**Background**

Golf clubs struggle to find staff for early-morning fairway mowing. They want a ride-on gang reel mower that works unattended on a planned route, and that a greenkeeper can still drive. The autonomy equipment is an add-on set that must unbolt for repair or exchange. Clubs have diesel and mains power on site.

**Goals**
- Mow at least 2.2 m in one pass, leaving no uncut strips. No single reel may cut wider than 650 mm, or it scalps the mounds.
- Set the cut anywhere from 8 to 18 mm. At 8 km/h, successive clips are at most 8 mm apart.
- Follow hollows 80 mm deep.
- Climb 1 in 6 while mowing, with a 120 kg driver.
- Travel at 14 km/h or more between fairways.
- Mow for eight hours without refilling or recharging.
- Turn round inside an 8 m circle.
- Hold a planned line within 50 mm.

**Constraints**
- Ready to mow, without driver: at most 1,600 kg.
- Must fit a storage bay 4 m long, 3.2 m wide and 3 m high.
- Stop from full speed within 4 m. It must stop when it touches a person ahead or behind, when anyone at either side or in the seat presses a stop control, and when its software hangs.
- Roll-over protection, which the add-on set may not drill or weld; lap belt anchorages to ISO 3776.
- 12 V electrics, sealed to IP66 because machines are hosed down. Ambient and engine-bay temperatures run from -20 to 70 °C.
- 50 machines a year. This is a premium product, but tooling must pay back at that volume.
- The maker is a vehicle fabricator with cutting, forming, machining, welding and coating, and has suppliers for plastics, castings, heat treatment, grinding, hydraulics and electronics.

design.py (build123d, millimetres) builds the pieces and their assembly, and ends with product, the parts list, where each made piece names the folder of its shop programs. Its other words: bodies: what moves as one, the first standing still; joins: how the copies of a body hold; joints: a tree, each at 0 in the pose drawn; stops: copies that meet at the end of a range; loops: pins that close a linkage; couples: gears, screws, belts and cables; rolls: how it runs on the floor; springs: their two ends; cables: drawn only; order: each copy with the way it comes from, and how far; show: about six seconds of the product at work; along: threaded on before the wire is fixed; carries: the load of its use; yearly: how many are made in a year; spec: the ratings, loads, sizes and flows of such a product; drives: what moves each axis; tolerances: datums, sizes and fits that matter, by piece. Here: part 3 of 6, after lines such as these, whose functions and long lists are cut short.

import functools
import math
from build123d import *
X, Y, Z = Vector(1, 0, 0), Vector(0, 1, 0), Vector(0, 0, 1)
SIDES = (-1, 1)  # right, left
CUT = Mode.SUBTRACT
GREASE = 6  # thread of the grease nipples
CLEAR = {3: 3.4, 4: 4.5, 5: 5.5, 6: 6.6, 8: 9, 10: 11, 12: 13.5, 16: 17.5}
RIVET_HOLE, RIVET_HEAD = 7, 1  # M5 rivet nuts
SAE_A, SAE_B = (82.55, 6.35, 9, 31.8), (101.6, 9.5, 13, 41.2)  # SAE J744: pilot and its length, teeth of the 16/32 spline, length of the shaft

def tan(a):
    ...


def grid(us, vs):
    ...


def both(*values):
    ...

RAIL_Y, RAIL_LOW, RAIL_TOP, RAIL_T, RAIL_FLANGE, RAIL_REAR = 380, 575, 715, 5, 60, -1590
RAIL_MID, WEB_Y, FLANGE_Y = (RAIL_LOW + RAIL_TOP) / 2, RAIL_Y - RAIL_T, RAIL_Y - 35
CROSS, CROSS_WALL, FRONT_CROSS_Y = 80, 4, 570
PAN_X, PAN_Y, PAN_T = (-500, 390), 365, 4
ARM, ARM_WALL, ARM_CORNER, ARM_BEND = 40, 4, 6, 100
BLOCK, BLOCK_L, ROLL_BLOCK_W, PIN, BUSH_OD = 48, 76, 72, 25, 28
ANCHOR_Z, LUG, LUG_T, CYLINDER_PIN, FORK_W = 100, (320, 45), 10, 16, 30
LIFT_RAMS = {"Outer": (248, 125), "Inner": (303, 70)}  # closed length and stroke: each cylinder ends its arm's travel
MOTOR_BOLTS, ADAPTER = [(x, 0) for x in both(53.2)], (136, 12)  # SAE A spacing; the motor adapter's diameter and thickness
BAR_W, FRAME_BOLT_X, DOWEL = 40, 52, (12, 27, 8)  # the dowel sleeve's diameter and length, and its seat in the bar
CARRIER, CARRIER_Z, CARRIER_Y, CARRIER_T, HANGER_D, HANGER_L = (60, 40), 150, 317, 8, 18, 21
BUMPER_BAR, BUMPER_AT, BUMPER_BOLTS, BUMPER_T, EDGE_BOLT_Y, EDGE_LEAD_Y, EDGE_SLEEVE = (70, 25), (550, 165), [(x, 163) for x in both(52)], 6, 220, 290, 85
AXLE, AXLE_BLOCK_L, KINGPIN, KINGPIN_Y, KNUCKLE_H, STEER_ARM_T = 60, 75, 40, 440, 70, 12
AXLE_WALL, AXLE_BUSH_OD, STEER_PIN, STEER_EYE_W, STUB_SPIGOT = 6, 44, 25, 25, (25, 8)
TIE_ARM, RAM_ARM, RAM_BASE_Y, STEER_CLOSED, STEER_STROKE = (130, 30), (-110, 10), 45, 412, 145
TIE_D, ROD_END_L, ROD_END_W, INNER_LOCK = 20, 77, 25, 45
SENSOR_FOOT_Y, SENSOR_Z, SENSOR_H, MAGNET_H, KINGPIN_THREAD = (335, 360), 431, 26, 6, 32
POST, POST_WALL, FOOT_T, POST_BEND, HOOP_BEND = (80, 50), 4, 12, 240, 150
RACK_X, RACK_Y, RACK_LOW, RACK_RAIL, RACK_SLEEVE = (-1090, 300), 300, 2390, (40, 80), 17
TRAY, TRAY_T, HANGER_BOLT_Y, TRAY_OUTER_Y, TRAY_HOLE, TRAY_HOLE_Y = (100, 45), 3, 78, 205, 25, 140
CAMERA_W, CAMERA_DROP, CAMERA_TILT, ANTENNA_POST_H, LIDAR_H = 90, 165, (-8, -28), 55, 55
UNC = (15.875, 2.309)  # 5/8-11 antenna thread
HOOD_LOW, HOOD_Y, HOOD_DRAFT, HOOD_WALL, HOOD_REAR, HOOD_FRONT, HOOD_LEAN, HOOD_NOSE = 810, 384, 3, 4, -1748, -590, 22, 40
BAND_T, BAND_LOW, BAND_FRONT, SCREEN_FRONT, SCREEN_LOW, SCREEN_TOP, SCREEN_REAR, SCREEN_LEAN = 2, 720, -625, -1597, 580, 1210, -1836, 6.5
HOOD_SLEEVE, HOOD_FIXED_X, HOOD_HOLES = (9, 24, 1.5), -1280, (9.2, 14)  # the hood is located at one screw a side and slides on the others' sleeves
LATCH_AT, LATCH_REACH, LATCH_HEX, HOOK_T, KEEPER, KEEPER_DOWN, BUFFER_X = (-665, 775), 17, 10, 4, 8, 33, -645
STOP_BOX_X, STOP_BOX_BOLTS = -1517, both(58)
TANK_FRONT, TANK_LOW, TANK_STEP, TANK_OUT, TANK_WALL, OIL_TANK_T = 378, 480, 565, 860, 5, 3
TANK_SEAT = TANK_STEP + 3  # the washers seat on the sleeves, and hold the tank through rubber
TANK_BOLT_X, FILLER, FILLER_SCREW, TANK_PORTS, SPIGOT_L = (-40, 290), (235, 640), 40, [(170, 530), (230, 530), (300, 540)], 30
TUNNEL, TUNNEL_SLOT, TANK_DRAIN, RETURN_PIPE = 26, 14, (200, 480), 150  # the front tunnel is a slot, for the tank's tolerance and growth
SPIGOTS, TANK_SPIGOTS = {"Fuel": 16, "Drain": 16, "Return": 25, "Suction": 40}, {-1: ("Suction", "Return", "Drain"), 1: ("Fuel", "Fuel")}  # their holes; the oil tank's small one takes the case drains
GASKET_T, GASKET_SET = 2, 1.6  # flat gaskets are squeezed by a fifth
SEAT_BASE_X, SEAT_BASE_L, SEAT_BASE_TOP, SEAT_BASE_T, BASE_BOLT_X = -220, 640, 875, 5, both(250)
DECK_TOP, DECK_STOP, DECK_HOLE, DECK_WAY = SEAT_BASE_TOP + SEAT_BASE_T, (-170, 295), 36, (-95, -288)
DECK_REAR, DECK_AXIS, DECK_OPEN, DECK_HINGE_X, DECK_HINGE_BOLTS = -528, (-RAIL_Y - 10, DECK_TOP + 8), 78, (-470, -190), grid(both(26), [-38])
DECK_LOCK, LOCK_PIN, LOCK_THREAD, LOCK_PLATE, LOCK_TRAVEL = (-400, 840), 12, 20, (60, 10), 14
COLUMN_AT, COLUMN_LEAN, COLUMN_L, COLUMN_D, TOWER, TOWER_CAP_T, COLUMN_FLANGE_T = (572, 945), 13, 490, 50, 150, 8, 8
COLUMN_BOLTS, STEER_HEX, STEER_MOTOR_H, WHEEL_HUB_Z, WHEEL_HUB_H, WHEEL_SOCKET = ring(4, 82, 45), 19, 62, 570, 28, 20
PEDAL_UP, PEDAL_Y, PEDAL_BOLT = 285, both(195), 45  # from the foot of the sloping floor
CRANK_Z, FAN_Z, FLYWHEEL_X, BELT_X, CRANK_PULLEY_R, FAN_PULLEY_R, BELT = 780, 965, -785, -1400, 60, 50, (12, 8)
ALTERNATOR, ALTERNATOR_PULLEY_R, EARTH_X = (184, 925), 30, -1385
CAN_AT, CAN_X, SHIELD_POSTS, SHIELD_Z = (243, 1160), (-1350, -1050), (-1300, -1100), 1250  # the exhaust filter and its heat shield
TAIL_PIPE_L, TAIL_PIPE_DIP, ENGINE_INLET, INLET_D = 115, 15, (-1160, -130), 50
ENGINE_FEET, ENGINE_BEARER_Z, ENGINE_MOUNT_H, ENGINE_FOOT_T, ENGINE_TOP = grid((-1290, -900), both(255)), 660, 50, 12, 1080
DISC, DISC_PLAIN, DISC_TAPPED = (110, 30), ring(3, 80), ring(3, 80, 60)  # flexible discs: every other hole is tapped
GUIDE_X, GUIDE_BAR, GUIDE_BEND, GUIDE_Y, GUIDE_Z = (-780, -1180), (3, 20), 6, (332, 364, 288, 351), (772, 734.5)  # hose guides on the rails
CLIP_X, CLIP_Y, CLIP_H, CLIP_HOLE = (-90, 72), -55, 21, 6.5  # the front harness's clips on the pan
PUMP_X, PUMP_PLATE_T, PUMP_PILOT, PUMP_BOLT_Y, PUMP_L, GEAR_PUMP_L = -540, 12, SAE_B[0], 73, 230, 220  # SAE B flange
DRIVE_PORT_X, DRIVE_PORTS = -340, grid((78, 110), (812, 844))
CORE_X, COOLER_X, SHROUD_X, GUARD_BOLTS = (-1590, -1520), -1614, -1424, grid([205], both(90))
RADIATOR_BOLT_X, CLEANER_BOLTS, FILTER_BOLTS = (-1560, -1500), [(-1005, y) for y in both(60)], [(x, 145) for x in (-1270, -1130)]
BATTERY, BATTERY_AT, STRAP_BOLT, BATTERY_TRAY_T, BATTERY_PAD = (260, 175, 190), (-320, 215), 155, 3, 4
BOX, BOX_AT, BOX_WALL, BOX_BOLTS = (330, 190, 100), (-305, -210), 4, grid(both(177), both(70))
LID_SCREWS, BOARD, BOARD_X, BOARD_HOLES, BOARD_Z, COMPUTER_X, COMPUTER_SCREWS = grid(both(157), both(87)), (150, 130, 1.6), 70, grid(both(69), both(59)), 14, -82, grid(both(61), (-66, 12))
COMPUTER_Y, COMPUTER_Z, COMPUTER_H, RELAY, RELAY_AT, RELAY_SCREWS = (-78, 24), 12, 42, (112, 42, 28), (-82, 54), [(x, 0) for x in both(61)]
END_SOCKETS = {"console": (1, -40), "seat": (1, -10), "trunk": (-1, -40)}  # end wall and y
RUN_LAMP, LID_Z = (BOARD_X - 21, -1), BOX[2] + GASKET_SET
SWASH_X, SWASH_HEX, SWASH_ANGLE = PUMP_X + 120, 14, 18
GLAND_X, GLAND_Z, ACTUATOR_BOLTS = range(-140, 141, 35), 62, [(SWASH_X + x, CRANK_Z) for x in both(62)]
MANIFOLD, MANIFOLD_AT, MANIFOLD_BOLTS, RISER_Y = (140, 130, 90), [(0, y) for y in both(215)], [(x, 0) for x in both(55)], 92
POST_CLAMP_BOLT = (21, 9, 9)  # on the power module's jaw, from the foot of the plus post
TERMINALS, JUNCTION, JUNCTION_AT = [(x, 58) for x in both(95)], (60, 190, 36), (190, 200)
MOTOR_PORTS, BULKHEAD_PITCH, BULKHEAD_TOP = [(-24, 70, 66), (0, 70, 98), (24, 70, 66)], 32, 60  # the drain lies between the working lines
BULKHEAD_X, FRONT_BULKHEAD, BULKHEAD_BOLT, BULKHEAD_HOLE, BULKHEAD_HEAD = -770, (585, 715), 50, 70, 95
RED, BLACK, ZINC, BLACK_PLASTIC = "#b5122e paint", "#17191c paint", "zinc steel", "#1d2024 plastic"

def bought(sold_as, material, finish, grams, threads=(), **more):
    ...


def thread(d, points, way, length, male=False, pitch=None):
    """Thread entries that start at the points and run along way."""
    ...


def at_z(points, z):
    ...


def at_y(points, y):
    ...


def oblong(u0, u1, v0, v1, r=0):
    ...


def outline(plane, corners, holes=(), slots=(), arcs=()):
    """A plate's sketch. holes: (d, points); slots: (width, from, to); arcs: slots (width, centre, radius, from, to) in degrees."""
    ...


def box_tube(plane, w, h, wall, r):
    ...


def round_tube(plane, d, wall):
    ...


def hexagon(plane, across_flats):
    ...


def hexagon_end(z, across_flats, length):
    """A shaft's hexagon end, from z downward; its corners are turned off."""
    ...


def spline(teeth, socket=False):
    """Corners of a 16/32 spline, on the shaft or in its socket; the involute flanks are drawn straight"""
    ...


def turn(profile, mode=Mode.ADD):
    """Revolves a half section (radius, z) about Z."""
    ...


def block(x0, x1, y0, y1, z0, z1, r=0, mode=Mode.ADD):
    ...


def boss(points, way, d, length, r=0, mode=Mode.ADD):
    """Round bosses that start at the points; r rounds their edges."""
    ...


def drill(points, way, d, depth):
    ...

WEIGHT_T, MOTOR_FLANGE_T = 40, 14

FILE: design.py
@bought("grease nipple M6, DIN 71412 A, straight", "zinc steel", ZINC, 3.1, thread(GREASE, [(0, 0, -5.5)], Z, 5.5, True))
def make_grease_nipple():  # it fills the room between two bushes, and the grease drives water out at their flanges
    with BuildPart() as nipple:
        boss([(0, 0, 0)], -Z, GREASE, 5.5)
        chamfer(nipple.edges().group_by(Axis.Z)[0], 0.6)
        with BuildSketch():
            RegularPolygon(3.5, 6, major_radius=False, rotation=30)
        extrude(amount=3)
        turn([(0, 3), (3, 3), (2.45, 4.4), (2.45, 5.8), (3.25, 6.8), (3.25, 7.9), (1.6, 10.5), (0, 10.5)])
        with Locations((0, 0, 10.5)):
            Cylinder(1, 1, mode=CUT)
        with Locations((0, 0, 9.6)):
            Sphere(0.9)  # the ball that closes it
        drill([(0, 0, -5.5)], Z, 2.5, 8.5)
    return nipple.part


@bought("dowel sleeve 12 x 8.4 x 27", "steel", "bright steel", 12)
def make_dowel_sleeve():
    r, length = DOWEL[0] / 2 - 0.01, DOWEL[1]
    with BuildPart() as sleeve:
        turn([(4.2, 0), (r - 0.4, 0), (r, 0.6), (r, length), (4.2, length)])
    return sleeve.part


ADJUSTER, DETENT_T = "bedknife click adjuster M10 x 78, 72 clicks a turn, with its sprung detent plate", 3


@bought(ADJUSTER, "steel", ZINC, 85, thread(10, [(0, 0, DETENT_T - 78)], Z, 40, True))
def make_knife_adjuster():  # a click moves the knife's edge by 0.02
    with BuildPart() as screw:
        turn([(0, DETENT_T - 78), (5, DETENT_T - 78), (5, DETENT_T), (14, DETENT_T), (14, DETENT_T + 4), (0, DETENT_T + 4)])
        extrude(hexagon(Plane.XY.offset(DETENT_T), 19), 14)
    return screw.part


@bought(ADJUSTER, "spring steel", ZINC, 25)
def make_adjuster_detent():  # its lip lies on the adjuster bar
    with BuildPart() as plate:
        extrude(outline(Plane.XY, oblong(-15, 15 + DETENT_T, -16, 16), [(10.2, [(0, 0)])]), DETENT_T, dir=Z)
        block(15, 15 + DETENT_T, -16, 16, -6, 0)
    return plate.part


@bought("rubber-coated end cap for a bore of 62", "rubber NBR", "black rubber", 45)
def make_hub_cap():
    with BuildPart() as cap:
        turn([(29.8, -8), (30.7, -8), (31.15, -6), (31.15, 0), (33, 0), (33, 2), (30, 12, 6), (0, 12), (0, 10.8), (29, 10.8, 5), (29.8, 0)])
    return cap.part


def bush(bore, outside, length, flange):
    t, r = (outside - bore) / 2, outside / 2 + 0.03  # sold oversize for its housing
    with BuildPart() as part:
        turn([(bore / 2, t - length), (r - 0.3, t - length), (r, t - length + 0.8), (r, 0), (flange / 2, 0), (flange / 2, t), (bore / 2, t)])
    return part.part


LINED = "mild steel strip with sintered bronze and PTFE lining"


@bought("flanged composite bush 25 x 28 x 21.5, flange 35", LINED, "tin-plated steel", 24)
def make_pivot_bush():
    return bush(PIN, BUSH_OD, 21.5, 35)


@bought("flanged composite bush 40 x 44 x 26, flange 53", LINED, "tin-plated steel", 62)
def make_axle_bush():
    return bush(KINGPIN, AXLE_BUSH_OD, 26, 53)


ROD_END = "steering ball eye, tapped M20, bore 20, 42.5 kN"


@bought(ROD_END, "zinc steel", ZINC, 280, thread(TIE_D, [(0, 0, -ROD_END_L)], Z, 33))
def make_rod_end_body():
    with BuildPart() as body:
        boss([(0, -9, 0)], Y, 46, 18, 2)
        boss([(0, 0, -ROD_END_L)], Z, 27.5, ROD_END_L - 36)
        block(-11, 11, -8, 8, -38, -15)
        drill([(0, 0, -ROD_END_L)], Z, TIE_D, 33)
        Sphere(17.5, mode=CUT)
    return body.part


@bought(ROD_END, "bearing steel", "chrome", 90)
def make_rod_end_ball():
    with BuildPart() as ball:
        Sphere(17.47, rotation=(90, 0, 0))
        Box(40, ROD_END_W, 40, mode=Mode.INTERSECT)
        drill([(0, -20, 0)], Y, TIE_D, 40)
    return ball.part


# Bought: cylinders, with the rear pin along Y and the rod along X

def ports_of(closed, pin):
    return pin + 44, closed - 76


def barrel(bore, rod, closed, stroke, pin, eye_w):
    start, end = pin + 8, closed - 34
    with BuildPart() as part:
        boss([(start, 0, 0)], X, bore + 10, end - start, 2)
        boss([(0, -eye_w / 2, 0)], Y, 2 * pin, eye_w)
        block(0, start + 1, -10, 10, -0.7 * pin, 0.7 * pin)
        boss([(x, 0, 0) for x in ports_of(closed, pin)], Y, 21, bore / 2 + 14)
        drill([(0, -eye_w, 0)], Y, pin + 0.1, 2 * eye_w)
        drill([(start + 6, 0, 0)], X, bore, stroke + 20)
        drill([(start + 6, 0, 0)], X, rod + 0.1, closed)
    return part.part


def piston_rod(bore, rod, closed, pin, eye_w, slot):
    with BuildPart() as part:
        boss([(pin + 14, 0, 0)], X, bore - 0.1, 20)
        boss([(pin + 14, 0, 0)], X, rod, closed - pin - 42)
        extrude(outline(Plane.XZ, [(closed - 32, -0.8 * pin), (closed + pin, -pin, 0.9 * pin), (closed + pin, pin, 0.9 * pin), (closed - 32, 0.8 * pin)], [(pin + 0.1, [(closed, 0)])]), eye_w / 2, both=True)
        if slot:
            block(closed - 26, closed + 30, -slot / 2, slot / 2, -30, 30, mode=CUT)
    return part.part


LIFT_CYLINDERS = {kind: f"hydraulic cylinder 32/20 x {stroke}, closed {closed}, cross tube and fork for 16 mm pins, 180 bar, with CAN position encoder" for kind, (closed, stroke) in LIFT_RAMS.items()}
STEERING_CYLINDER = f"hydraulic cylinder 40/25 x {STEER_STROKE}, closed {STEER_CLOSED}, side ports, eyes with sealed, greased bronze bushes for {STEER_PIN} mm pins, 180 bar"  # its ends are the steering stops


@bought(LIFT_CYLINDERS["Outer"], "steel", BLACK, 1600)
def make_outer_lift_cylinder_barrel():
    return barrel(32, 20, *LIFT_RAMS["Outer"], CYLINDER_PIN, CROSS - 1)


@bought(LIFT_CYLINDERS["Outer"], "steel, hard chromed", "chrome", 760)
def make_outer_lift_cylinder_rod():
    return piston_rod(32, 20, LIFT_RAMS["Outer"][0], CYLINDER_PIN, FORK_W, LUG_T + 1)


@bought(LIFT_CYLINDERS["Inner"], "steel", BLACK, 2200)
def make_inner_lift_cylinder_barrel():
    return barrel(32, 20, *LIFT_RAMS["Inner"], CYLINDER_PIN, CROSS - 1)


@bought(LIFT_CYLINDERS["Inner"], "steel, hard chromed", "chrome", 900)
def make_inner_lift_cylinder_rod():
    return piston_rod(32, 20, LIFT_RAMS["Inner"][0], CYLINDER_PIN, FORK_W, LUG_T + 1)


@bought(STEERING_CYLINDER, "steel", BLACK, 3100)
def make_steering_cylinder_barrel():
    return barrel(40, 25, STEER_CLOSED, STEER_STROKE, STEER_PIN, STEER_EYE_W)


@bought(STEERING_CYLINDER, "steel, hard chromed", "chrome", 1800)
def make_steering_cylinder_rod():
    return piston_rod(40, 25, STEER_CLOSED, STEER_PIN, STEER_EYE_W, 0)


REEL_MOTOR = "hydraulic gear motor 19 cm3, SAE A flange and spline, 30 N m at 110 bar, 250 bar on both ports, reversible, with relief valve"


@bought(REEL_MOTOR, "aluminium", "aluminium", 3300)
def make_reel_motor():
    with BuildPart() as motor:
        extrude(outline(Plane.XY, [(-80, 0, 14), (0, -52, 42), (80, 0, 14), (0, 52, 42)], [(CLEAR[10], MOTOR_BOLTS)]), MOTOR_FLANGE_T, dir=Z)
        boss([(0, 0, 0)], -Z, *SAE_A[:2])
        extrude(outline(Plane.XY.offset(MOTOR_FLANGE_T), oblong(-40, 40, -48, 48, 16)), 72, dir=Z)
        block(-42, 42, -50, 50, MOTOR_FLANGE_T + 72, 112, 7)
        boss(at_z(grid(both(27), both(35)), 112), Z, 15, 7, 1.5)
        boss([(0, 0, 112)], Z, 38, 6, 2)
        boss([(x, 40, z) for x, _, z in MOTOR_PORTS], Y, 22, MOTOR_PORTS[0][1] - 40)
        drill([(0, 0, 60)], -Z, 18, 70)
        drill([(0, 0, 30)], Z, 26.1, 10)
    return motor.part


@bought(REEL_MOTOR, "steel", "bright steel", 170)
def make_reel_motor_shaft():
    with BuildPart() as shaft:
        boss([(0, 0, -8)], Z, 17.9, 67.9)
        boss([(0, 0, 30.1)], Z, 26, 9.8)
        extrude(outline(Plane.XY.offset(-8), spline(SAE_A[2])), SAE_A[3] - 8, dir=-Z)
    return shaft.part


# Bought: engine bay and hydraulics, drawn where they stand

ENGINE = "diesel engine, 3 cylinders, 1.64 l, 27.5 kW at 3000 rpm, with starter, 60 A alternator, glow plugs, fuel filter and water separator, crank encoder and CAN engine controller: governor, oil pressure and coolant cut-outs"
FOOT_Z = ENGINE_BEARER_Z + ENGINE_MOUNT_H


@bought(ENGINE, "cast iron", "#3d4146 paint", 138000, thread(8, at_z(CLEANER_BOLTS + FILTER_BOLTS, ENGINE_TOP), -Z, 18))
def make_engine():
    with BuildPart() as engine:
        block(-1355, -860, -125, 125, 690, 985, 14)  # block
        block(-1320, -900, -105, 105, 575, 700, 25)  # sump
        block(-1350, -850, -110, 165, 975, ENGINE_TOP, 8)  # head and exhaust manifold
        block(-1335, -1045, -85, 85, ENGINE_TOP - 20, 1150, 18)  # rocker cover
        block(-1380, -1345, -140, 100, 700, 1020, 12)  # timing case and water pump
        block(-1300, -1090, -200, -115, 850, 1010, 14)  # injection pump
        block(-1310, -900, -165, -100, 1015, 1070, 18)  # intake manifold
        boss([(*ENGINE_INLET, 1040)], Z, INLET_D, 65)
        boss([(-880, 0, CRANK_Z)], X, 340, 85, 8)  # flywheel housing
        boss([(-1375, *ALTERNATOR)], X, 125, 150, 14)  # alternator
        y, z = ALTERNATOR
        extrude(outline(Plane.YZ.offset(-1380), [(85, 985), (y + 45, z + 50, 8), (y + 48, z + 82, 8), (85, 1015)], slots=[(9, (y - 25, z + 70), (y + 30, z + 66))]), 6, dir=X)  # it swings in this strap to tighten the belt
        boss([(-1386, y, z + 68)], X, 8, 30)
        block(-1374, -1354, y - 12, y + 12, z + 50, z + 78)
        block(-1080, -920, -170, -120, 880, 1000, 6)  # engine controller
        boss([(-1200, -232, 860)], Z, 80, 150, 8)  # fuel filter and water separator
        boss([(-1070, 165, 815)], X, 95, 200, 10)  # starter
        boss([(-1010, -115, 810)], -Y, 85, 120, 10)  # oil filter
        boss([(-1150, 0, 1145)], Z, 48, 22, 4)  # filler
        for x, y in ENGINE_FEET:
            block(x - 32, x + 32, math.copysign(110, y), y + math.copysign(30, y), FOOT_Z, FOOT_Z + ENGINE_FOOT_T)
        drill(at_z(ENGINE_FEET, FOOT_Z), Z, CLEAR[10], ENGINE_FOOT_T)
        drill(at_z(CLEANER_BOLTS + FILTER_BOLTS, ENGINE_TOP), -Z, 8, 18)
        drill([(-1400, 0, CRANK_Z)], X, 50.1, 600)
        drill([(-825, 0, CRANK_Z)], X, 300, 40)
        drill([(BELT_X, 0, FAN_Z), (BELT_X, *ALTERNATOR)], X, 20.1, 70)
        drill([(BELT_X + 70, *ALTERNATOR)], X, 81, 40)
    return engine.part


def pulley(r):
    """Profile of a pulley about z = 0, with the belt on its bed."""
    return [(r + 6, -10), (r + 6, -7), (r, -7), (r, 7), (r + 6, 7), (r + 6, 10)]


@bought(ENGINE, "steel", "blackened steel", 30000, thread(10, at_z(DISC_PLAIN, FLYWHEEL_X - BELT_X), -Z, 22))
def make_crankshaft():
    face = FLYWHEEL_X - BELT_X
    with BuildPart() as crank:
        turn([(0, -10), *pulley(CRANK_PULLEY_R), (32, 10), (32, 19.8), (25, 19.8), (25, face - 39.8), (140, face - 39.8), (140, face), (0, face)])
        drill(at_z(DISC_PLAIN, face), -Z, 10, 22)
    return crank.part


@bought(ENGINE, "PA6-GF30", "#d9d4bd plastic", 1500)
def make_cooling_fan():
    with BuildPart() as fan:
        turn([(0, -78), (48, -78), (48, -42), (25, -38), (25, -10), *pulley(FAN_PULLEY_R), (10, 10), (10, 69.8), (0, 69.8)])
        for k in range(7):
            extrude(outline(Plane(Rot(0, 0, 360 * k / 7) * Pos(0, 0, -60) * Rot(22, 0, 0)), [(35, -18), (175, -45, 18), (175, 45, 18), (35, 18)]), 1.5, both=True)
    return fan.part


@bought(ENGINE, "steel", ZINC, 1900)
def make_alternator_rotor():
    with BuildPart() as rotor:
        turn([(0, -10), *pulley(ALTERNATOR_PULLEY_R), (10, 10), (10, 70.1), (40, 70.1), (40, 109.9), (0, 109.9)])
    return rotor.part


PULLEYS = [(Vector(0, CRANK_Z), CRANK_PULLEY_R), (Vector(ALTERNATOR), ALTERNATOR_PULLEY_R), (Vector(0, FAN_Z), FAN_PULLEY_R)]  # anticlockwise
SPAN_NORMALS = [(b - a).normalized().rotate(Axis.Z, -math.degrees(math.acos((ra - rb) / (b - a).length))) for (a, ra), (b, rb) in zip(PULLEYS, PULLEYS[1:] + PULLEYS[:1])]


@bought("V-belt AVX13 x 950", "rubber", "black rubber", 100)
def make_fan_belt():
    with BuildPart() as belt:
        with BuildSketch(Plane.YZ):
            for grow, mode in ((BELT[1], Mode.ADD), (0, CUT)):
                wraps = [[centre + n * (r + grow) for n in (on, (on + off).normalized(), off)] for (centre, r), on, off in zip(PULLEYS, SPAN_NORMALS[-1:] + SPAN_NORMALS, SPAN_NORMALS)]
                with BuildLine():
                    for before, wrap in zip(wraps[-1:] + wraps, wraps):
                        Line(before[-1], wrap[0])
                        ThreePointArc(*wrap)
                make_face(mode=mode)
        extrude(amount=BELT[0] / 2, both=True)
    return belt.part


@bought("flexible coupling disc 110 x 30, 250 N m, with six steel sleeves on 80, three of them tapped M10", "rubber and cord, with steel sleeves", "black rubber", 520, thread(10, at_z(DISC_TAPPED, 0), Z, DISC[1]))
def make_flexible_disc():  # two of them let the engine move on its mounts while the pump stands fast
    with BuildPart() as disc:
        extrude(round_tube(Plane.XY, DISC[0], 35), DISC[1])
        drill(at_z(DISC_PLAIN, 0), Z, 10.2, DISC[1])
        drill(at_z(DISC_TAPPED, 0), Z, 10, DISC[1])
    return disc.part


@bought("captive engine mount 50 x 50 M10, two tapped holes, snubbed at 4 mm every way", "rubber, 55 shore a", "black rubber", 260, thread(10, [(0, 0, 0)], Z, 12) + thread(10, [(0, 0, ENGINE_MOUNT_H)], -Z, 12))
def make_engine_mount():
    with BuildPart() as mount:
        boss([(0, 0, 0)], Z, 50, ENGINE_MOUNT_H)
        drill([(0, 0, 0), (0, 0, ENGINE_MOUNT_H - 12)], Z, 10, 12)
    return mount.part

@bought("air cleaner 150 with paper element, bracket, and moulded outlet elbow 50 with its clamps", "PP", BLACK_PLASTIC, 2400)
def make_air_cleaner():
    x, y = ENGINE_INLET
    with BuildPart() as cleaner:
        with BuildLine() as path:
            FilletPolyline((x, y, ENGINE_TOP + 2), (x, y, 1165), (-1000, y, 1165), radius=55)
        sweep(round_tube(Plane((x, y, ENGINE_TOP + 2)), INLET_D + 8, 4), path=path.line)
        boss([(-915, -190, 1165)], Y, 150, 330, 14)
        boss([(-915, -205, 1165)], Y, 160, 50, 8)
        block(-1020, -870, -80, 80, ENGINE_TOP, ENGINE_TOP + 6)
        block(-945, -885, -60, 60, ENGINE_TOP, 1110)
        boss([(-915, y, 1165)], -X, INLET_D, 110)
        drill([(x, y, ENGINE_TOP)], Z, INLET_D + 0.1, 26)
        drill(at_z(CLEANER_BOLTS, ENGINE_TOP), Z, CLEAR[8], 6)
    return cleaner.part


@bought("diesel particulate filter and silencer with tail pipe, both in insulating jackets", "stainless steel", "stainless steel", 13000, thread(8, [(x, CAN_AT[0], SHIELD_Z) for x in SHIELD_POSTS], -Z, 16))
def make_exhaust_filter():
    (y, z), pipe = CAN_AT, [(-1095, CAN_AT[0], 1150), (-1095, CAN_AT[0], 540), (-1095 - TAIL_PIPE_L, CAN_AT[0], 540 - TAIL_PIPE_L * tan(TAIL_PIPE_DIP))]  # it blows to the rear, clear of the clippings and under the stop circuit's leads
    with BuildPart() as exhaust:
        with BuildLine() as path:
            FilletPolyline(*pipe, radius=60)
        sweep(round_tube(Plane(pipe[0]), 56, 8), path=path.line)
        boss([(CAN_X[0], y, z)], X, 150, CAN_X[1] - CAN_X[0], 18)
        boss([(x, y, z) for x in (-1245, -1170)], X, 160, 14)
        block(-1290, -1110, 128, 250, ENGINE_TOP, ENGINE_TOP + 6)
        boss([(-1200, 225, ENGINE_TOP + 1)], Z, 50, 30)
        boss([(x, y, SHIELD_Z) for x in SHIELD_POSTS], -Z, 20, 24)
        drill([(x, y, SHIELD_Z) for x in SHIELD_POSTS], -Z, 8, 16)
        drill(at_z(FILTER_BOLTS, ENGINE_TOP), Z, CLEAR[8], 6)
    return exhaust.part


COOLING, COOLER_PORT_Z = "cooling pack: radiator with shroud, oil cooler and spin-on oil filter", 712

SHROUD_THREADS = [(SHROUD_X, s * y, FAN_Z + z) for s in SIDES for y, z in GUARD_BOLTS]


@bought(COOLING, "aluminium", BLACK, 13000, thread(6, SHROUD_THREADS, -X, 14))
def make_radiator():
    with BuildPart() as radiator:
        block(*CORE_X, -270, 270, 740, 1185)
        block(CORE_X[0] - 8, CORE_X[1] + 8, -280, 280, 1175, 1225, 12)
        boss([(sum(CORE_X) / 2, 120, 1220)], Z, 48, 22, 4)
        block(CORE_X[1], SHROUD_X, -260, 260, 750, 1170)
        drill([(CORE_X[1] + 2, 0, FAN_Z)], X, 380, 100)
        drill(SHROUD_THREADS, -X, 6, 14)
        for side in SIDES:
            block(-1575, -1480, side * 268, side * 290, RAIL_TOP, 1180)
            block(-1575, -1480, side * 268, side * 362, RAIL_TOP, RAIL_TOP + 6)
        drill(at_z(grid(RADIATOR_BOLT_X, both(FLANGE_Y)), RAIL_TOP), Z, CLEAR[8], 6)
    return radiator.part


@bought(COOLING, "aluminium", "aluminium", 6000)
def make_oil_cooler():
    with BuildPart() as cooler:
        block(CORE_X[0] - 40, CORE_X[0], -215, 215, 790, 1100)
        boss([(COOLER_X, y, 692) for y in both(225)], Z, 40, 423, 6)
        boss([(COOLER_X, y, COOLER_PORT_Z) for y in both(225)], X, 30, 30)
        block(COOLER_X - 100, COOLER_X, 190, 260, 930, 965, 8)
        boss([(COOLER_X - 62, 225, 935)], -Z, 76, 140, 8)  # filter
    return cooler.part


PISTON_PUMP = "variable piston pump 38 cm3, SAE B, closed loop, with charge and main reliefs, charge pressure switch and tow valve"
SUCTION = (-90, -RISER_Y, CRANK_Z - 8)
GEAR_PUMP_BOLTS = [(PUMP_X + PUMP_L, 0, CRANK_Z + z) for z, _ in MOTOR_BOLTS]


@bought(PISTON_PUMP, "cast iron", BLACK, 18500, thread(10, GEAR_PUMP_BOLTS, -X, 20) + thread(8, at_y(ACTUATOR_BOLTS, -58), Y, 16))
def make_piston_pump():
    with BuildPart() as pump:
        extrude(outline(Plane((PUMP_X, 0, CRANK_Z), x_dir=Y, z_dir=X), [(-102, 0, 16), (0, -72, 55), (102, 0, 16), (0, 72, 55)], [(CLEAR[12], grid(both(PUMP_BOLT_Y), [0]))]), 15, dir=X)
        boss([(PUMP_X, 0, CRANK_Z)], -X, *SAE_B[:2])
        block(PUMP_X + 10, PUMP_X + PUMP_L, -58, 58, CRANK_Z - 78, CRANK_Z + 78, 10)
        block(DRIVE_PORT_X - 60, DRIVE_PORT_X, 45, 124, 797, 858, 4)  # the loop's two ports, each teed to both wheels
        drill([(PUMP_X + PUMP_L, 0, CRANK_Z)], -X, SAE_A[0] + 0.05, 7)
        drill([(PUMP_X - 10, 0, CRANK_Z)], X, 22.1, 110)
        drill([(PUMP_X + 15, 0, CRANK_Z)], X, 30.1, 10)
        drill(GEAR_PUMP_BOLTS, -X, 10, 20)
        drill(at_y(ACTUATOR_BOLTS, -58), Y, 8, 16)
        drill([(SWASH_X, -58, CRANK_Z)], Y, 18.1, 45)
        drill([(SWASH_X, -28, CRANK_Z)], Y, 26.1, 15)
    return pump.part


@bought(PISTON_PUMP, "steel", "bright steel", 140)
def make_swash_plate_trunnion():
    with BuildPart() as trunnion:
        turn([(0, 0), (9, 0), (9, 30.02), (13, 30.02), (13, 44.98), (0, 44.98)])
        hexagon_end(0, SWASH_HEX, 16)
    return trunnion.part


@bought(PISTON_PUMP, "steel", "bright steel", 490)
def make_pump_shaft():
    with BuildPart() as shaft:
        boss([(0, 0, -12)], Z, 22, 111.9)
        boss([(0, 0, 15.1)], Z, 30, 9.8)
        extrude(outline(Plane.XY.offset(-12), spline(SAE_B[2])), SAE_B[3] - 12, dir=-Z)
    return shaft.part


@bought("gear pump, SAE A, four sections: 13 and 13 cm3 for the reels, 2.5 for the lift, 8 for steering and charge", "aluminium", "aluminium", 12000)
def make_gear_pump():  # the piston pump's through shaft drives it
    x = PUMP_X + PUMP_L
    with BuildPart() as pump:
        extrude(outline(Plane((x, 0, CRANK_Z), x_dir=Z, z_dir=X), [(-80, 0, 14), (0, -52, 42), (80, 0, 14), (0, 52, 42)], [(CLEAR[10], MOTOR_BOLTS)]), MOTOR_FLANGE_T, dir=X)
        boss([(x, 0, CRANK_Z)], -X, *SAE_A[:2])
        block(x + 5, x + GEAR_PUMP_L - 5, -46, 46, CRANK_Z - 36, CRANK_Z + 36)
        for k in range(4):
            block(x + 16 + 51 * k, x + 65 + 51 * k, -52, 52, CRANK_Z - 41, CRANK_Z + 41, 6)
        block(SUCTION[0] - 52, SUCTION[0] - 10, SUCTION[1] - 24, -50, SUCTION[2] - 24, SUCTION[2] + 24, 6)  # inlet elbow
        boss([SUCTION], -X, 44, 20)
    return pump.part


PUMP_SERVO = "rotary servo actuator 12 V 60 W, 30 N m, CAN, with encoder and damped spring return to neutral in 1.5 s"


@bought(PUMP_SERVO, "aluminium", "aluminium", 2400)
def make_pump_actuator():
    x = SWASH_X
    with BuildPart() as actuator:
        block(x - 75, x + 75, -64, -58, CRANK_Z - 35, CRANK_Z + 35)
        block(x - 48, x + 48, -130, -60, CRANK_Z - 45, CRANK_Z + 45, 8)
        boss([(x, -125, CRANK_Z)], -Y, 62, 75, 6)
        drill(at_y(ACTUATOR_BOLTS, -58), -Y, CLEAR[8], 6)
        drill([(x, -58, CRANK_Z)], -Y, 28.1, 50)
    return actuator.part


@bought(PUMP_SERVO, "steel", "bright steel", 200)
def make_pump_actuator_shaft():
    with BuildPart() as shaft:
        boss([(0, 0, -1)], -Z, 28, 48.9)
        extrude(hexagon(Plane.XY, SWASH_HEX + 0.1), -18, mode=CUT)
    return shaft.part


def manifold(coils):
    with BuildPart() as part:
        block(*both(MANIFOLD[0] / 2, MANIFOLD[1] / 2), 0, MANIFOLD[2], 3)
        boss(at_z(coils, 85), Z, 36, 55, 3)
        drill(at_z(MANIFOLD_BOLTS, 0), Z, 8, 18)
    return part.part


@bought("mow manifold: two proportional valves 12 V 1.5 A, reliefs, backlap valves and a drain gallery of its own", "aluminium", "aluminium", 7500, thread(8, at_z(MANIFOLD_BOLTS, 0), Z, 18))
def make_mow_manifold():
    return manifold(grid([5], both(22)))


@bought("lift manifold: lift, lower, float, middle units' hold and brake release valves 12 V 1.5 A, with load checks and brake delay orifice", "aluminium", "aluminium", 7000, thread(8, at_z(MANIFOLD_BOLTS, 0), Z, 18))
def make_lift_manifold():
    return manifold(grid((-46, 0, 46), [40]) + grid(both(40), [-40]))


def bulkhead_block(second):
    """second: three more outlets, for a second motor."""
    tip, wide = BULKHEAD_BOLT + 26, BULKHEAD_PITCH + 14
    with BuildPart() as bulkhead:
        extrude(outline(Plane.XY, [(-42, -32, 10), (0, -tip, 12), (62, -26, 10), (62, 26, 10), (0, tip, 12), (-42, 32, 10)], [(CLEAR[8], grid([0], both(BULKHEAD_BOLT)))]), 8, dir=Z)
        boss([(0, 0, 2)], Z, BULKHEAD_HOLE - 8, 26, 4)
        block(0, 55, -16, 16, 2, 30, 4)
        block(20, BULKHEAD_HEAD, -16, 16, 16, 34, 4)
        block(BULKHEAD_HEAD - 16, BULKHEAD_HEAD + 16, -wide, wide, 16, 46, 4)
        boss([(BULKHEAD_HEAD, y, BULKHEAD_TOP) for y in (0, *both(BULKHEAD_PITCH))], -Z, 22, 20)
        if second:
            boss([(BULKHEAD_HEAD + 10, y, 31) for y in (0, *both(BULKHEAD_PITCH))], X, 22, 25)
    return bulkhead.part


@bought("hydraulic bulkhead block for one motor, three lines, O-ring face seal fittings", "steel", "#55595e paint", 1900)
def make_hose_bulkhead():
    return bulkhead_block(second=False)


@bought("hydraulic series block for two motors: the first one's return feeds the second, common drain, O-ring face seal fittings", "steel", "#55595e paint", 2100)
def make_series_bulkhead():
    return bulkhead_block(second=True)


@bought("tank filler with vented cap and level gauge", "PA6", "#34373b plastic", 160)
def make_filler_cap():
    with BuildPart() as cap:
        boss([(0, 0, 0)], Z, 98, 3)
        boss([(0, 0, -12)], Z, 49, 14)
        boss([(0, 0, 2)], Z, 66, 14, 4)
        drill([(x, 0, 0) for x in both(FILLER_SCREW)], Z, CLEAR[5], 3)
    return cap.part


@bought("flat gasket 98 x 50 x 2", "rubber NBR", "black rubber", 12)
def make_filler_gasket():
    with BuildPart() as gasket:
        extrude(round_tube(Plane.XY, 98, 24), GASKET_T)
        drill([(x, 0, 0) for x in both(FILLER_SCREW)], Z, 10.5, GASKET_T)
    return gasket.part


def spigot(kind, hose_bore, bore, inside=TANK_WALL):
    """A rigid fitting whose flange is welded to the tank's wall, with a bead for the hose's clamp."""
    r, barb = SPIGOTS[kind] / 2, hose_bore / 2
    with BuildPart() as part:
        turn([(r - 3, -inside), (r - 0.1, -inside), (r - 0.1, 0), (r + 8, 0), (r + 8, 5), (barb, 5), (barb, SPIGOT_L - 8), (barb + 1, SPIGOT_L - 8), (barb - 0.5, SPIGOT_L), (bore / 2, SPIGOT_L), (bore / 2, 0), (r - 3, -TANK_WALL / 2)])
    return part.part


@bought("spin-weld spigot for hose DN6 and a hole of 16", "HDPE", BLACK_PLASTIC, 8)
def make_fuel_spigot():
    return spigot("Fuel", 6.5, 4)


@bought("weld-on steel spigot for hose DN16 and a hole of 16", "mild steel", BLACK, 50)
def make_drain_spigot():
    return spigot("Drain", 16, 12)


@bought("weld-on steel spigot for hose DN19 and a hole of 25, with a pipe of 150", "mild steel", BLACK, 300)
def make_return_spigot():  # it lets the oil out at the far wall, away from the suction
    return spigot("Return", 19, 15, RETURN_PIPE)


@bought("weld-on steel spigot for hose DN32 and a hole of 40", "mild steel", BLACK, 140)
def make_suction_spigot():
    return spigot("Suction", 32, 27)


def drain_boss():
    r = SPIGOTS["Return"] / 2
    with BuildPart() as drain:
        turn([(0, -TANK_WALL), (r - 0.1, -TANK_WALL), (r - 0.1, 0), (r + 8, 0), (r + 8, 5), (r + 2, 5), (r + 2, 12), (0, 12)])
        extrude(hexagon(Plane.XY.offset(12), 22), 8)
    return drain.part


@bought("spin-weld drain boss for a hole of 25, with its sealed plug G1/2", "HDPE", BLACK_PLASTIC, 22)
def make_tank_drain():
    return drain_boss()


@bought("weld-on steel drain boss for a hole of 25, with its sealed plug G1/2", "mild steel", BLACK, 135)
def make_steel_tank_drain():
    return drain_boss()


@bought("sponge rubber ring 25 x 60 x 5, drawn squeezed", "rubber EPDM", "black rubber", 6)
def make_tank_cushion():
    with BuildPart() as cushion:
        extrude(round_tube(Plane.XY, 60, 17.4), TANK_SEAT - TANK_STEP)
    return cushion.part


@bought("self-adhesive rubber pad 54 x 24 x 2", "rubber EPDM", "black rubber", 3)
def make_guide_pad():  # keeps the hoses off the guide's edges
    with BuildPart() as pad:
        block(-12, 12, GUIDE_Y[3] - 54, GUIDE_Y[3], 0, 2)
    return pad.part


@bought("push-mount cable clip for a harness of 10, hole 6.5, panel 4", "PA6", BLACK_PLASTIC, 2, flexible=True)
def make_harness_clip():
    r = CLIP_HOLE / 2
    with BuildPart() as clip:
        turn([(r - 1.2, 0), (r - 1.2, -PAN_T - 4), (r - 0.6, -PAN_T - 4), (r + 0.5, -PAN_T), (r - 0.05, -PAN_T), (r - 0.05, 0), (8, 0), (8, 1.5), (0, 1.5), (0, 0)])
        block(-4, 4, -1.5, 1.5, 1, CLIP_H - 5.5)
        extrude(round_tube(Plane.YZ.shift_origin((0, 0, CLIP_H)), 13, 1.5), 4, both=True)
    return clip.part


@bought("weatherproof zip tie 300 x 5", "PA6", BLACK_PLASTIC, 2, flexible=True)
def make_cable_tie():  # round a post and its trunk
    with BuildPart() as tie:
        for grow, mode in ((1.2, Mode.ADD), (0, CUT)):
            x, y, r = POST[0] / 2 + grow, POST[1] / 2 + grow, 8 + grow
            extrude(outline(Plane.XY, [(x, -y, r), (x, y, r), (-x, y, r), (-x - 16, 0, r), (-x, -y, r)]), 2.5, both=True, mode=mode)
    return tie.part


@bought("weatherproof double-loop zip tie 300 x 5", "PA6", BLACK_PLASTIC, 2, flexible=True)
def make_column_clip():  # holds the steering motor's lead
    with BuildPart() as clip:
        extrude(round_tube(Plane.XY, COLUMN_D + 2.4, 1.2), 2.5, both=True)
        extrude(round_tube(Plane((COLUMN_D / 2 + 9, 0, 0)), 17, 1.2), 2.5, both=True)
    return clip.part


def tube_plug(w, h, wall, r):  # its ribs are drawn squeezed, as a plain wall
    with BuildPart() as plug:
        extrude(outline(Plane.XY, oblong(*both(w / 2, h / 2), r)), 4, dir=Z)
        chamfer(plug.edges().group_by(Axis.Z)[-1], 1.5)
        extrude(box_tube(Plane.XY, w - 2 * wall, h - 2 * wall, 1.5, r - wall), -14)
    return plug.part


@bought("ribbed insert for box section 80 x 40 x 2", "LDPE", BLACK_PLASTIC, 18)
def make_rail_plug():
    return tube_plug(*RACK_RAIL, 2, 4)


@bought("ribbed insert for box section 80 x 80 x 4", "LDPE", BLACK_PLASTIC, 32)
def make_cross_tube_plug():
    return tube_plug(CROSS, CROSS, CROSS_WALL, 8)


@bought("ribbed insert for box section 40 x 40 x 4", "LDPE", BLACK_PLASTIC, 9)
def make_arm_plug():
    return tube_plug(ARM, ARM, ARM_WALL, ARM_CORNER)


def grommet(hole, panel):
    r = hole / 2
    with BuildPart() as part:
        turn([(r - 4, 2), (r + 2, 2, 1), (r + 2, 0), (r, 0), (r, -panel), (r + 1.5, -panel), (r, -panel - 2.5), (r - 4, -panel - 2.5)])
    return part.part


@bought("open grommet, hole 36, panel 5", "rubber EPDM", "black rubber", 5, flexible=True)
def make_deck_grommet():
    return grommet(DECK_HOLE, SEAT_BASE_T)


@bought("open grommet, hole 25, panel 3", "rubber EPDM", "black rubber", 3, flexible=True)
def make_tray_grommet():
    return grommet(TRAY_HOLE, TRAY_T)


@bought("closed-end rivet nut M5 for plastic and steel walls of 3 to 5.5", "zinc steel", ZINC, 3, thread(5, [(0, 0, -9)], -Z, 11))
def make_rivet_nut():
    with BuildPart() as nut:
        turn([(2.8, RIVET_HEAD), (5, RIVET_HEAD), (5, 0), (RIVET_HOLE / 2, 0), (RIVET_HOLE / 2, -20.5), (3, -21), (0, -21), (0, -20), (2.5, -20), (2.5, -9), (2.8, -9)])
    return nut.part


def rivet_nut_holes(points):
    """Screw holes in a flange 3 thick, with room for the rivet nuts' heads."""
    drill(at_z(points, 0), Z, CLEAR[5], 3)
    drill(at_z(points, 0), Z, 10.5, RIVET_HEAD)


@bought("rubber edge buffer for sheet of 2, 18 long", "rubber EPDM", "black rubber", 4)
def make_hood_buffer():  # rests on the roll bar's foot
    with BuildPart() as buffer:
        extrude(outline(Plane.YZ, oblong(-4, 4, -7.6, 12, 1.5)), 9, both=True)
        block(-9, 9, *both(BAND_T / 2), 0, 12, mode=CUT)
    return buffer.part


@bought("flanged spacer sleeve 9 x 6.4 x 4, flange 24", "zinc steel", ZINC, 6)
def make_hood_sleeve():  # the nut seats on it, not on the plastic
    d, flange, t = HOOD_SLEEVE
    with BuildPart() as sleeve:
        turn([(3.2, -HOOD_WALL), (d / 2, -HOOD_WALL), (d / 2, 0), (flange / 2, 0), (flange / 2, t), (3.2, t)])
    return sleeve.part


DECK_HINGE = f"heavy steel hinge 80, pin 12, one leaf to weld, with a stop at {DECK_OPEN} degrees"
HINGE_WEB, HINGE_DECK, HINGE_LEAF_T = -RAIL_Y - DECK_AXIS[0], DECK_TOP - DECK_AXIS[1], 5


@bought(DECK_HINGE, "steel", BLACK, 300)
def make_deck_hinge_fixed_leaf():
    with BuildPart() as leaf:
        block(-40, 40, HINGE_WEB - HINGE_LEAF_T, HINGE_WEB, -52, -11)
        for side in SIDES:
            boss([(side * 20, 0, 0)], X * side, 18, 20)
            block(side * 20, side * 40, 0, HINGE_WEB, -14, -2)
        boss([(-30, 0, 0)], X, 12, 60)
        drill(at_y(DECK_HINGE_BOLTS, 0), Y, CLEAR[8], HINGE_WEB)
    return leaf.part


@bought(DECK_HINGE, "steel", BLACK, 210)
def make_deck_hinge_moving_leaf():
    stop = [tuple(Vector(c).rotate(Axis.Z, -DECK_OPEN))[:2] for c in oblong(HINGE_WEB - 13, HINGE_WEB - HINGE_LEAF_T, -34, -4)]
    with BuildPart() as leaf:
        boss([(-19.9, 0, 0)], X, 18, 39.8)
        block(-19.9, 19.9, 0, 58, HINGE_DECK, HINGE_DECK + 6)
        extrude(outline(Plane.YZ, stop), 14, both=True)
        drill([(-20, 0, 0)], X, 12.1, 40)
    return leaf.part


DECK_BOLT = "indexing plunger M20, hardened pin 12, with knob, spring and detent for the rest position"


@bought(DECK_BOLT, "steel", "blackened steel", 150, thread(LOCK_THREAD, [(0, 0, 0)], -Z, LOCK_PLATE[1], True))
def make_deck_lock_body():
    r = LOCK_PIN / 2 + 0.05
    with BuildPart() as body:
        extrude(hexagon(Plane.XY, 27), 36)
        boss([(0, 0, 0)], -Z, LOCK_THREAD, LOCK_PLATE[1])
        Hole(r)
        drill([(0, 0, 6)], Z, 2 * r + 6, 6 + LOCK_TRAVEL)
    return body.part


@bought(DECK_BOLT, "steel", ZINC, 150)
def make_deck_lock_pin():  # with the hinges it carries the seat belt's pull to the frame
    r, tip = LOCK_PIN / 2, 2 - LOCK_PLATE[1] - LOCK_TRAVEL
    with BuildPart() as pin:
        turn([(0, tip), (r - 2, tip), (r, tip + 2), (r, 6), (r + 3, 6), (r + 3, 12), (r, 12), (r, 42), (18, 48), (18, 58, 4), (0, 58)])
    return pin.part


LATCH = "quarter-turn latch with wing knob and friction spring, M22 barrel"


@bought(LATCH, "zinc", BLACK, 45, thread(22, [(0, 0, 0)], -Z, 14, True, 1.5))
def make_latch_barrel():
    with BuildPart() as barrel:
        turn([(7.05, -14), (11, -14), (11, 0), (14, 0), (13, 4), (7.05, 4)])
    return barrel.part


@bought(LATCH, "zinc", BLACK, 55, thread(6, [(0, 0, -LATCH_REACH - 3.5)], Z, 14))
def make_latch_knob():
    with BuildPart() as knob:
        turn([(0, -LATCH_REACH), (7, -LATCH_REACH), (7, 4.1), (11, 4.1), (9, 12), (0, 12)])
        block(-20, 20, -3, 3, 8, 24, 2)
        hexagon_end(-LATCH_REACH, LATCH_HEX, 3.5)
        drill([(0, 0, -LATCH_REACH - 3.5)], Z, 6, 14)
    return knob.part


# Bought: electrics

@bought("starter battery 12 V 60 Ah, 570 CCA", "PP", BLACK_PLASTIC, 16000)
def make_battery():
    with BuildPart() as battery:
        block(*both(BATTERY[0] / 2, BATTERY[1] / 2), 0, BATTERY[2], 5)
        boss(at_z(TERMINALS, BATTERY[2]), Z, 18, 18)
    return battery.part


@bought("battery post module: key-switched relay, five blade fuses under a snap cover, IP67", "brass, in a case of PBT", BLACK_PLASTIC, 260, thread(6, [(POST_CLAMP_BOLT[0], -1, POST_CLAMP_BOLT[2])], -Y, 8))
def make_power_module():
    x, y, z = POST_CLAMP_BOLT
    with BuildPart() as module:
        block(-56, -13, -24, 22, 1, 34, 3)
        boss([(0, 0, 1)], Z, 30, 16)
        block(0, x + 8, -y, y, 1, 17)
        drill([(0, 0, 0)], Z, 18.04, 18)
        block(0, x + 8, -1, 1, 0, 18, mode=CUT)  # slit
        drill([POST_CLAMP_BOLT], -Y, CLEAR[6], y)
        drill([(x, 0, z)], -Y, 6, y)
    return module.part


@bought("self-adhesive rubber strip 240 x 40 x 5, drawn squeezed", "rubber EPDM", "black rubber", 45)
def make_battery_pad():
    with BuildPart() as pad:
        block(-120, 120, -20, 20, 0, BATTERY_PAD)
    return pad.part


PAD_SCREWS = [(COMPUTER_X + x, y) for x, y in COMPUTER_SCREWS] + [(RELAY_AT[0] + x, RELAY_AT[1] + y) for x, y in RELAY_SCREWS]


@bought("die-cast enclosure 330 x 190 x 100, IP67, with vent, cooling pad and sealed sockets", "aluminium", "aluminium", 2600, thread(4, at_z(LID_SCREWS, BOX[2]), -Z, 14) + thread(3, [(BOARD_X + x, y, BOARD_Z) for x, y in BOARD_HOLES], -Z, 9) + thread(4, at_z(PAD_SCREWS, COMPUTER_Z), -Z, 10))
def make_control_box():
    l, w, h = BOX[0] / 2, BOX[1] / 2, BOX[2]
    board = [(BOARD_X + x, y) for x, y in BOARD_HOLES]
    with BuildPart() as box:
        extrude(outline(Plane.XY, oblong(-l - 24, l + 24, -w, w, 8), [(CLEAR[8], BOX_BOLTS)]), BOX_WALL, dir=Z)
        extrude(box_tube(Plane.XY, 2 * l, 2 * w, BOX_WALL, 8), h)
        boss(at_z(LID_SCREWS, 0), Z, 13, h)
        boss(at_z(board, 0), Z, 7, BOARD_Z)
        block(COMPUTER_X - 68, COMPUTER_X + 68, COMPUTER_Y[0], RELAY_AT[1] + RELAY[1] / 2, 0, COMPUTER_Z)  # the computer's heat goes through this pad into the floor pan
        boss([(BOARD_X + x, y, 0) for x, y in grid(both(25), both(BOARD[1] / 2 - 1)) + grid(both(BOARD[0] / 2 - 1), [-10])], Z, 7, BOARD_Z)  # posts under the terminals
        boss([(x, w - 1, GLAND_Z) for x in GLAND_X], Y, 24, 15)
        for end, y in END_SOCKETS.values():
            boss([(end * (l - 1), y, GLAND_Z)], X * end, 24, 15)
        drill(at_z(LID_SCREWS, h), -Z, 4, 14)
        drill(at_z(board, BOARD_Z), -Z, 3, 9)
        drill(at_z(PAD_SCREWS, COMPUTER_Z), -Z, 4, 10)
    return box.part


@bought("die-cast lid 330 x 190", "aluminium", "aluminium", 700)
def make_control_box_lid():
    with BuildPart() as lid:
        extrude(outline(Plane.XY, oblong(*both(BOX[0] / 2, BOX[1] / 2), 8), [(CLEAR[4], LID_SCREWS), (6, [RUN_LAMP])]), BOX_WALL, dir=Z)
    return lid.part


@bought("lid gasket 330 x 190 x 2", "silicone", "black rubber", 15)
def make_lid_gasket():
    l, w = BOX[0] / 2, BOX[1] / 2
    with BuildPart() as gasket:
        extrude(box_tube(Plane.XY, 2 * l, 2 * w, BOX_WALL, 8), GASKET_T)
        boss(at_z(LID_SCREWS, 0), Z, 13, GASKET_T)
        drill(at_z(LID_SCREWS, 0), Z, CLEAR[4], GASKET_T)
    return gasket.part


@bought("sealed light pipe 6 x 85", "PC", "clear", 3)
def make_light_pipe():
    with BuildPart() as pipe:
        turn([(0, BOARD_Z + 4 - LID_Z - BOX_WALL), (2.95, BOARD_Z + 4 - LID_Z - BOX_WALL), (2.95, 0), (4.5, 0), (4.5, 2, 1.5), (0, 2)])
    return pipe.part


@bought("perception computer 9 to 36 V 60 W, cooled through its base plate to 85 C, with dual-antenna RTK receiver, inertial unit, LTE modem and CAN", "aluminium", "black anodised aluminium", 1500)
def make_computer():  # set on heat paste; box and pan shed 4.7 W/K, so its base runs 17 K over the air: 2 K too hot in air of 70 C, until the pan has fins
    with BuildPart() as computer:
        extrude(outline(Plane.XY, oblong(-68, 68, *COMPUTER_Y, 5), [(CLEAR[4], COMPUTER_SCREWS)]), 3, dir=Z)
        block(-54, 54, *COMPUTER_Y, 0, COMPUTER_H)
    return computer.part


@bought("safety relay 12 V, category 3: two monitored channels with cross-fault detection, manual reset, pulse watchdog input, three force-guided paths of 16 A", "PBT", "#e0b400 plastic", 260)
def make_safety_relay():
    l, w, h = RELAY
    with BuildPart() as relay:
        extrude(outline(Plane.XY, oblong(-68, 68, -w / 2, w / 2, 5), [(CLEAR[4], RELAY_SCREWS)]), 3, dir=Z)
        block(*both(l / 2, w / 2), 0, h)
    return relay.part


@bought("junction box with harness glands, 20 A terminals and twelve sealed M12 sockets: ten A-coded for 4 A, two L-coded for 16 A, IP67", "PBT", BLACK_PLASTIC, 420, thread(8, [(0, y, 0) for y in both(HANGER_BOLT_Y)], -Z, 16))
def make_junction_box():
    with BuildPart() as box:
        block(*both(JUNCTION[0] / 2, JUNCTION[1] / 2), -JUNCTION[2], 0, 3)
        drill([(0, y, 0) for y in both(HANGER_BOLT_Y)], -Z, 8, 16)
        drill([(0, 0, 0)], -Z, 26, 9)
    return box.part


@bought("sealed stop station with foot, IP67", "aluminium", BLACK, 1300, thread(8, [(x, 0, 0) for x in STOP_BOX_BOLTS], Z, 16) + thread(22, [(0, 157, 55)], -Y, 26, pitch=1.5))
def make_stop_box():
    with BuildPart() as box:
        block(-70, 70, -26, 157, 20, 90, 6)
        block(-68, 68, -22, 22, 0, 24)
        drill([(x, 0, 0) for x in STOP_BOX_BOLTS], Z, 8, 16)
        drill([(0, 157, 55)], -Y, 22, 26)
    return box.part


@bought("outdoor mushroom stop button, IP67, M22 shank, twist release, 2 NC", "PA6", "#d3321f plastic", 70, thread(22, [(0, 0, 0)], -Z, 24, True, 1.5))
def make_emergency_stop_button():  # drawn as one solid, released
    with BuildPart() as button:
        turn([(0, -24), (11, -24), (11, 0), (30, 0), (30, 4), (15, 8), (15, 48), (20, 50), (20, 64, 5), (0, 67)])
    return button.part


@bought("panel nut M22 x 1.5", "PA6", BLACK_PLASTIC, 5, thread(22, [(0, 0, 0)], Z, 7, pitch=1.5))
def make_panel_nut():
    with BuildPart() as nut:
        extrude(hexagon(Plane.XY, 28), 7)
        Hole(11)
    return nut.part


@bought("safety edge 640 long, two-channel, on an aluminium rail", "rubber EPDM", "black rubber", 600, thread(6, [(0, y, 0) for y in both(EDGE_BOLT_Y)], X, 12))
def make_safety_edge():
    with BuildPart() as edge:
        extrude(outline(Plane.XZ, [(0, -12), (30, -12, 11), (30, 12, 11), (0, 12)]), CARRIER_Y + 5, both=True)
        boss([(0, EDGE_LEAD_Y, 0)], -X, 10, EDGE_SLEEVE)  # the lead's moulded sleeve
        drill([(0, y, 0) for y in both(EDGE_BOLT_Y)], X, 6, 12)
    return edge.part


def dome(d, h, skirt):
    with BuildPart() as antenna:
        turn([(0, 0), (26, 0), (d / 2 - 6, skirt - 6), (d / 2, skirt), (d / 2, skirt + 8), (d / 2 - 6, skirt + 10), (d / 2 - 22, h - 6, 30), (0, h)])
        drill([(0, 0, 0)], Z, UNC[0], 20)
    return antenna.part


@bought("GNSS antenna 160, multi-band, TNC, 5/8-11 mount", "ASA", "white plastic", 450, thread(UNC[0], [(0, 0, 0)], Z, 20, pitch=UNC[1]))
def make_rear_antenna():
    return dome(160, 56, 12)


@bought("GNSS antenna 215, multi-band, TNC, 5/8-11 mount", "ASA", "white plastic", 900, thread(UNC[0], [(0, 0, 0)], Z, 20, pitch=UNC[1]))
def make_front_antenna():
    return dome(215, 76, 20)


@bought("lidar scanner 360 degrees, 12 V 10 W, IP67, with 5/8-11 stud", "aluminium", "#101215 plastic", 850, thread(10, [(0, 0, 0)], Z, 16) + thread(UNC[0], [(0, 0, LIDAR_H)], Z, 16, True, UNC[1]))
def make_lidar():
    with BuildPart() as lidar:
        turn([(0, 0), (52, 0), (52, 12), (50, 12), (50, LIDAR_H - 8), (52, LIDAR_H - 8), (52, LIDAR_H), (UNC[0] / 2, LIDAR_H), (UNC[0] / 2, LIDAR_H + 16), (0, LIDAR_H + 16)])
        drill([(0, 0, 0)], Z, 10, 16)
    return lidar.part


@bought("LTE and Wi-Fi puck antenna 110", "ASA", "#22303c plastic", 260, thread(10, [(0, 0, 0)], Z, 16))
def make_modem_antenna():
    with BuildPart() as puck:
        turn([(0, 0), (56, 0), (52, 34, 16), (0, 38)])
        drill([(0, 0, 0)], Z, 10, 16)
    return puck.part


DEPTH_CAMERA = "stereo depth camera 12 V 6 W, IP67"


@bought(DEPTH_CAMERA, "aluminium", "#232b34 paint", 900, thread(8, [(0, CAMERA_W / 2, 0)], -Y, 14) + thread(8, [(0, -CAMERA_W / 2, 0)], Y, 14))
def make_camera():
    with BuildPart() as camera:
        extrude(outline(Plane.XZ, [(-36, 48, 14), (-62, -10, 20), (-62, -84), (66, -84), (36, 48, 14)]), CAMERA_W / 2, both=True)
        chamfer(camera.edges().group_by(Axis.Y)[0] + camera.edges().group_by(Axis.Y)[-1], 4)
        drill([(0, -CAMERA_W / 2, 0), (0, CAMERA_W / 2 - 14, 0)], Y, 8, 14)
    return camera.part


@bought(DEPTH_CAMERA, "glass", "#3d4a3a plastic", 40)
def make_camera_window():
    with BuildPart() as window:
        extrude(outline(Plane.XY.offset(-84), oblong(-54, 58, -37, 37, 10)), 3, dir=-Z)
    return window.part


@bought("rear camera 12 V 4 W, IP67, on a stalk", "aluminium", "#a9bccf paint", 600, thread(10, [(0, 0, 0)], -Z, 16))
def make_rear_camera():
    with BuildPart() as camera:
        boss([(0, 0, 0)], -Z, 24, 48)
        extrude(outline(Plane.XZ, [(-85, -36, 4), (-45, -86, 10), (75, -96, 6), (70, -44, 8)]), 40, both=True)
        drill([(0, 0, 0)], -Z, 10, 16)
    return camera.part


@bought("radar sensor 12 V 3 W, IP67, on a stalk", "PBT", "#27303a plastic", 300, thread(10, [(0, 0, 0)], -Z, 16))
def make_radar():
    with BuildPart() as radar:
        boss([(0, 0, 0)], -Z, 22, 70)
        extrude(outline(Plane.XZ, [(-22, -60, 5), (-18, -92, 5), (38, -108, 5), (22, -62, 5)]), 30, both=True)
        drill([(0, 0, 0)], -Z, 10, 16)
    return radar.part


LAMP = "LED lamp 12 V 18 W, IP67, on a stalk"


@bought(LAMP, "aluminium", BLACK, 420, thread(10, [(0, 0, 0)], -Z, 16))
def make_lamp_housing():
    with BuildPart() as lamp:
        boss([(0, 0, 0)], -Z, 20, 50)
        extrude(outline(Plane.YZ.offset(-18), oblong(-38, 38, -116, -46, 10)), 36, dir=X)
        drill([(0, 0, 0)], -Z, 10, 16)
    return lamp.part


@bought(LAMP, "PC", "#e9eef4 plastic", 80)
def make_lamp_lens():
    with BuildPart() as lens:
        extrude(outline(Plane.YZ.offset(18), oblong(-38, 38, -116, -46, 10)), 40, dir=X)
        fillet(lens.edges().group_by(Axis.X)[-1], 6)
    return lens.part


WORK_LAMP = "LED work lamp 12 V 36 W, IP67, stainless case"


@bought(WORK_LAMP, "stainless steel", "stainless steel", 1300, thread(10, [(0, 0, 0)], Z, 16))
def make_work_lamp():
    with BuildPart() as lamp:
        boss([(0, 0, 0)], Z, 30, 14)
        block(-35, 35, -132, 132, 8, 108, 10)
        extrude(outline(Plane.YZ.offset(30), oblong(-108, 90, 24, 92, 32)), 6, dir=X, mode=CUT)
        drill([(0, 0, 0)], Z, 10, 16)
    return lamp.part


@bought(WORK_LAMP, "glass", "chrome", 120)
def make_work_lamp_lens():
    with BuildPart() as lens:
        extrude(outline(Plane.YZ.offset(30), oblong(-106, 88, 26, 90, 30)), 8, dir=X)
        fillet(lens.edges().group_by(Axis.X)[-1], 4)
    return lens.part


@bought("steering angle encoder, absolute, Hall, 5 V, IP67, for a magnet at 2 mm", "PBT", BLACK_PLASTIC, 90, thread(6, [(x, 0, 0) for x in both(12)], -Z, 12))
def make_steering_encoder():
    with BuildPart() as sensor:
        boss([(0, 0, 0)], -Z, 40, SENSOR_H, 2)
        drill([(x, 0, 0) for x in both(12)], -Z, 6, 12)
    return sensor.part


@bought("encoder target: diametral magnet sealed in a stainless hexagon screw M6 x 10, nylon patch", "stainless steel", "stainless steel", 9, thread(6, [(0, 0, -10)], Z, 10, True))
def make_encoder_magnet():  # it turns with the left kingpin
    with BuildPart() as target:
        extrude(hexagon(Plane.XY, 13), MAGNET_H)
        boss([(0, 0, 0)], -Z, 6, 10)
    return target.part


# Bought: the driver's place

STEERING_VALVE = "orbital steering valve 40 cm3, open centre for 25 l/min, with relief valve and power-beyond port"
STEERING_MOTOR = "hollow-shaft steering motor 12 V 120 W, 20 N m peak, IP66, with driver and encoder"


@bought(STEERING_VALVE, "cast iron", BLACK, 5200, thread(10, at_z(COLUMN_BOLTS, -TOWER_CAP_T), -Z, 22))
def make_steering_valve():
    with BuildPart() as valve:
        extrude(outline(Plane.XY.offset(-TOWER_CAP_T), oblong(-42, 42, -42, 42, 10)), 150, dir=-Z)
        drill(at_z(COLUMN_BOLTS, -TOWER_CAP_T), -Z, 10, 22)
        drill([(0, 0, 0)], -Z, 40.1, 90)
    return valve.part


@bought(STEERING_VALVE, "steel", "bright steel", 500)
def make_steering_valve_spool():
    with BuildPart() as spool:
        boss([(0, 0, -2)], -Z, 40, 87.9)
        extrude(hexagon(Plane.XY, STEER_HEX + 0.3), -35, mode=CUT)
    return spool.part


@bought(STEERING_MOTOR, "aluminium", "#23272c paint", 3400, thread(10, at_z(COLUMN_BOLTS, COLUMN_L), Z, 16))
def make_steering_motor():
    top = COLUMN_L + STEER_MOTOR_H
    with BuildPart() as motor:
        turn([(15, COLUMN_L), (74, COLUMN_L, 10), (86, top - 14), (86, top, 5), (25.05, top), (25.05, COLUMN_L + 6), (15, COLUMN_L + 6)])
        drill(at_z(COLUMN_BOLTS, COLUMN_L), Z, 10, 16)
    return motor.part


SET_SCREW_Z = WHEEL_HUB_Z - 9


@bought(STEERING_MOTOR, "steel", "blackened steel", 1100, thread(6, [(0, 25, SET_SCREW_Z)], -Y, 15.5))
def make_steering_rotor():
    with BuildPart() as rotor:
        boss([(0, 0, WHEEL_HUB_Z - 1)], -Z, 50, WHEEL_HUB_Z - COLUMN_L - 7.1)
        extrude(hexagon(Plane.XY.offset(COLUMN_L), STEER_HEX + 0.3), 100, mode=CUT)
        drill([(0, 0, SET_SCREW_Z)], Y, 6, 30)
    return rotor.part


@bought("steering wheel 400, three spokes", "steel hub and rim with a soft skin", BLACK_PLASTIC, 1400)
def make_steering_wheel():
    with BuildPart() as wheel:
        with Locations((0, 0, 38)):
            Torus(186, 15)
        boss([(0, 0, 0)], Z, 84, WHEEL_HUB_H, 4)
        for angle in (90, 180, 270):
            extrude(outline(Plane(Rot(0, 0, angle) * Rot(90, 0, 0)), [(30, 4), (184, 31), (184, 44), (30, 22)]), 16, both=True)
        extrude(hexagon(Plane.XY, STEER_HEX + 0.3), WHEEL_SOCKET, mode=CUT)
        drill([(0, 0, 0)], Z, CLEAR[10], WHEEL_HUB_H)
    return wheel.part

@bought("electronic floor pedal with return spring and Hall sensor", "aluminium", "#b9bcc0 paint", 900)
def make_pedal():  # drawn as one solid, at rest
    with BuildPart() as pedal:
        extrude(outline(Plane.XY, oblong(-45, 45, -58, 58, 10), [(CLEAR[8], grid([0], both(PEDAL_BOLT)))]), 6, dir=Z)
        extrude(outline(Plane.XZ, [(-30, 2), (35, 2), (30, 50, 8), (-5, 32)]), 22, both=True)
        extrude(outline(Plane(Pos(0, 0, 32) * Rot(0, -28, 0)), oblong(-48, 105, -32, 32, 14), slots=[(7, (x, -18), (x, 18)) for x in (48, 66, 84)]), 4, both=True)
    return pedal.part


SLIDE_TOP, PAN_LOW, CUSHION_LOW, BACK_LOW, SEAM_ANGLE = 245, 245, 262, 345, 14
SEAT = "seat with pan, slides, presence switch and belt anchorages to ISO 3776"
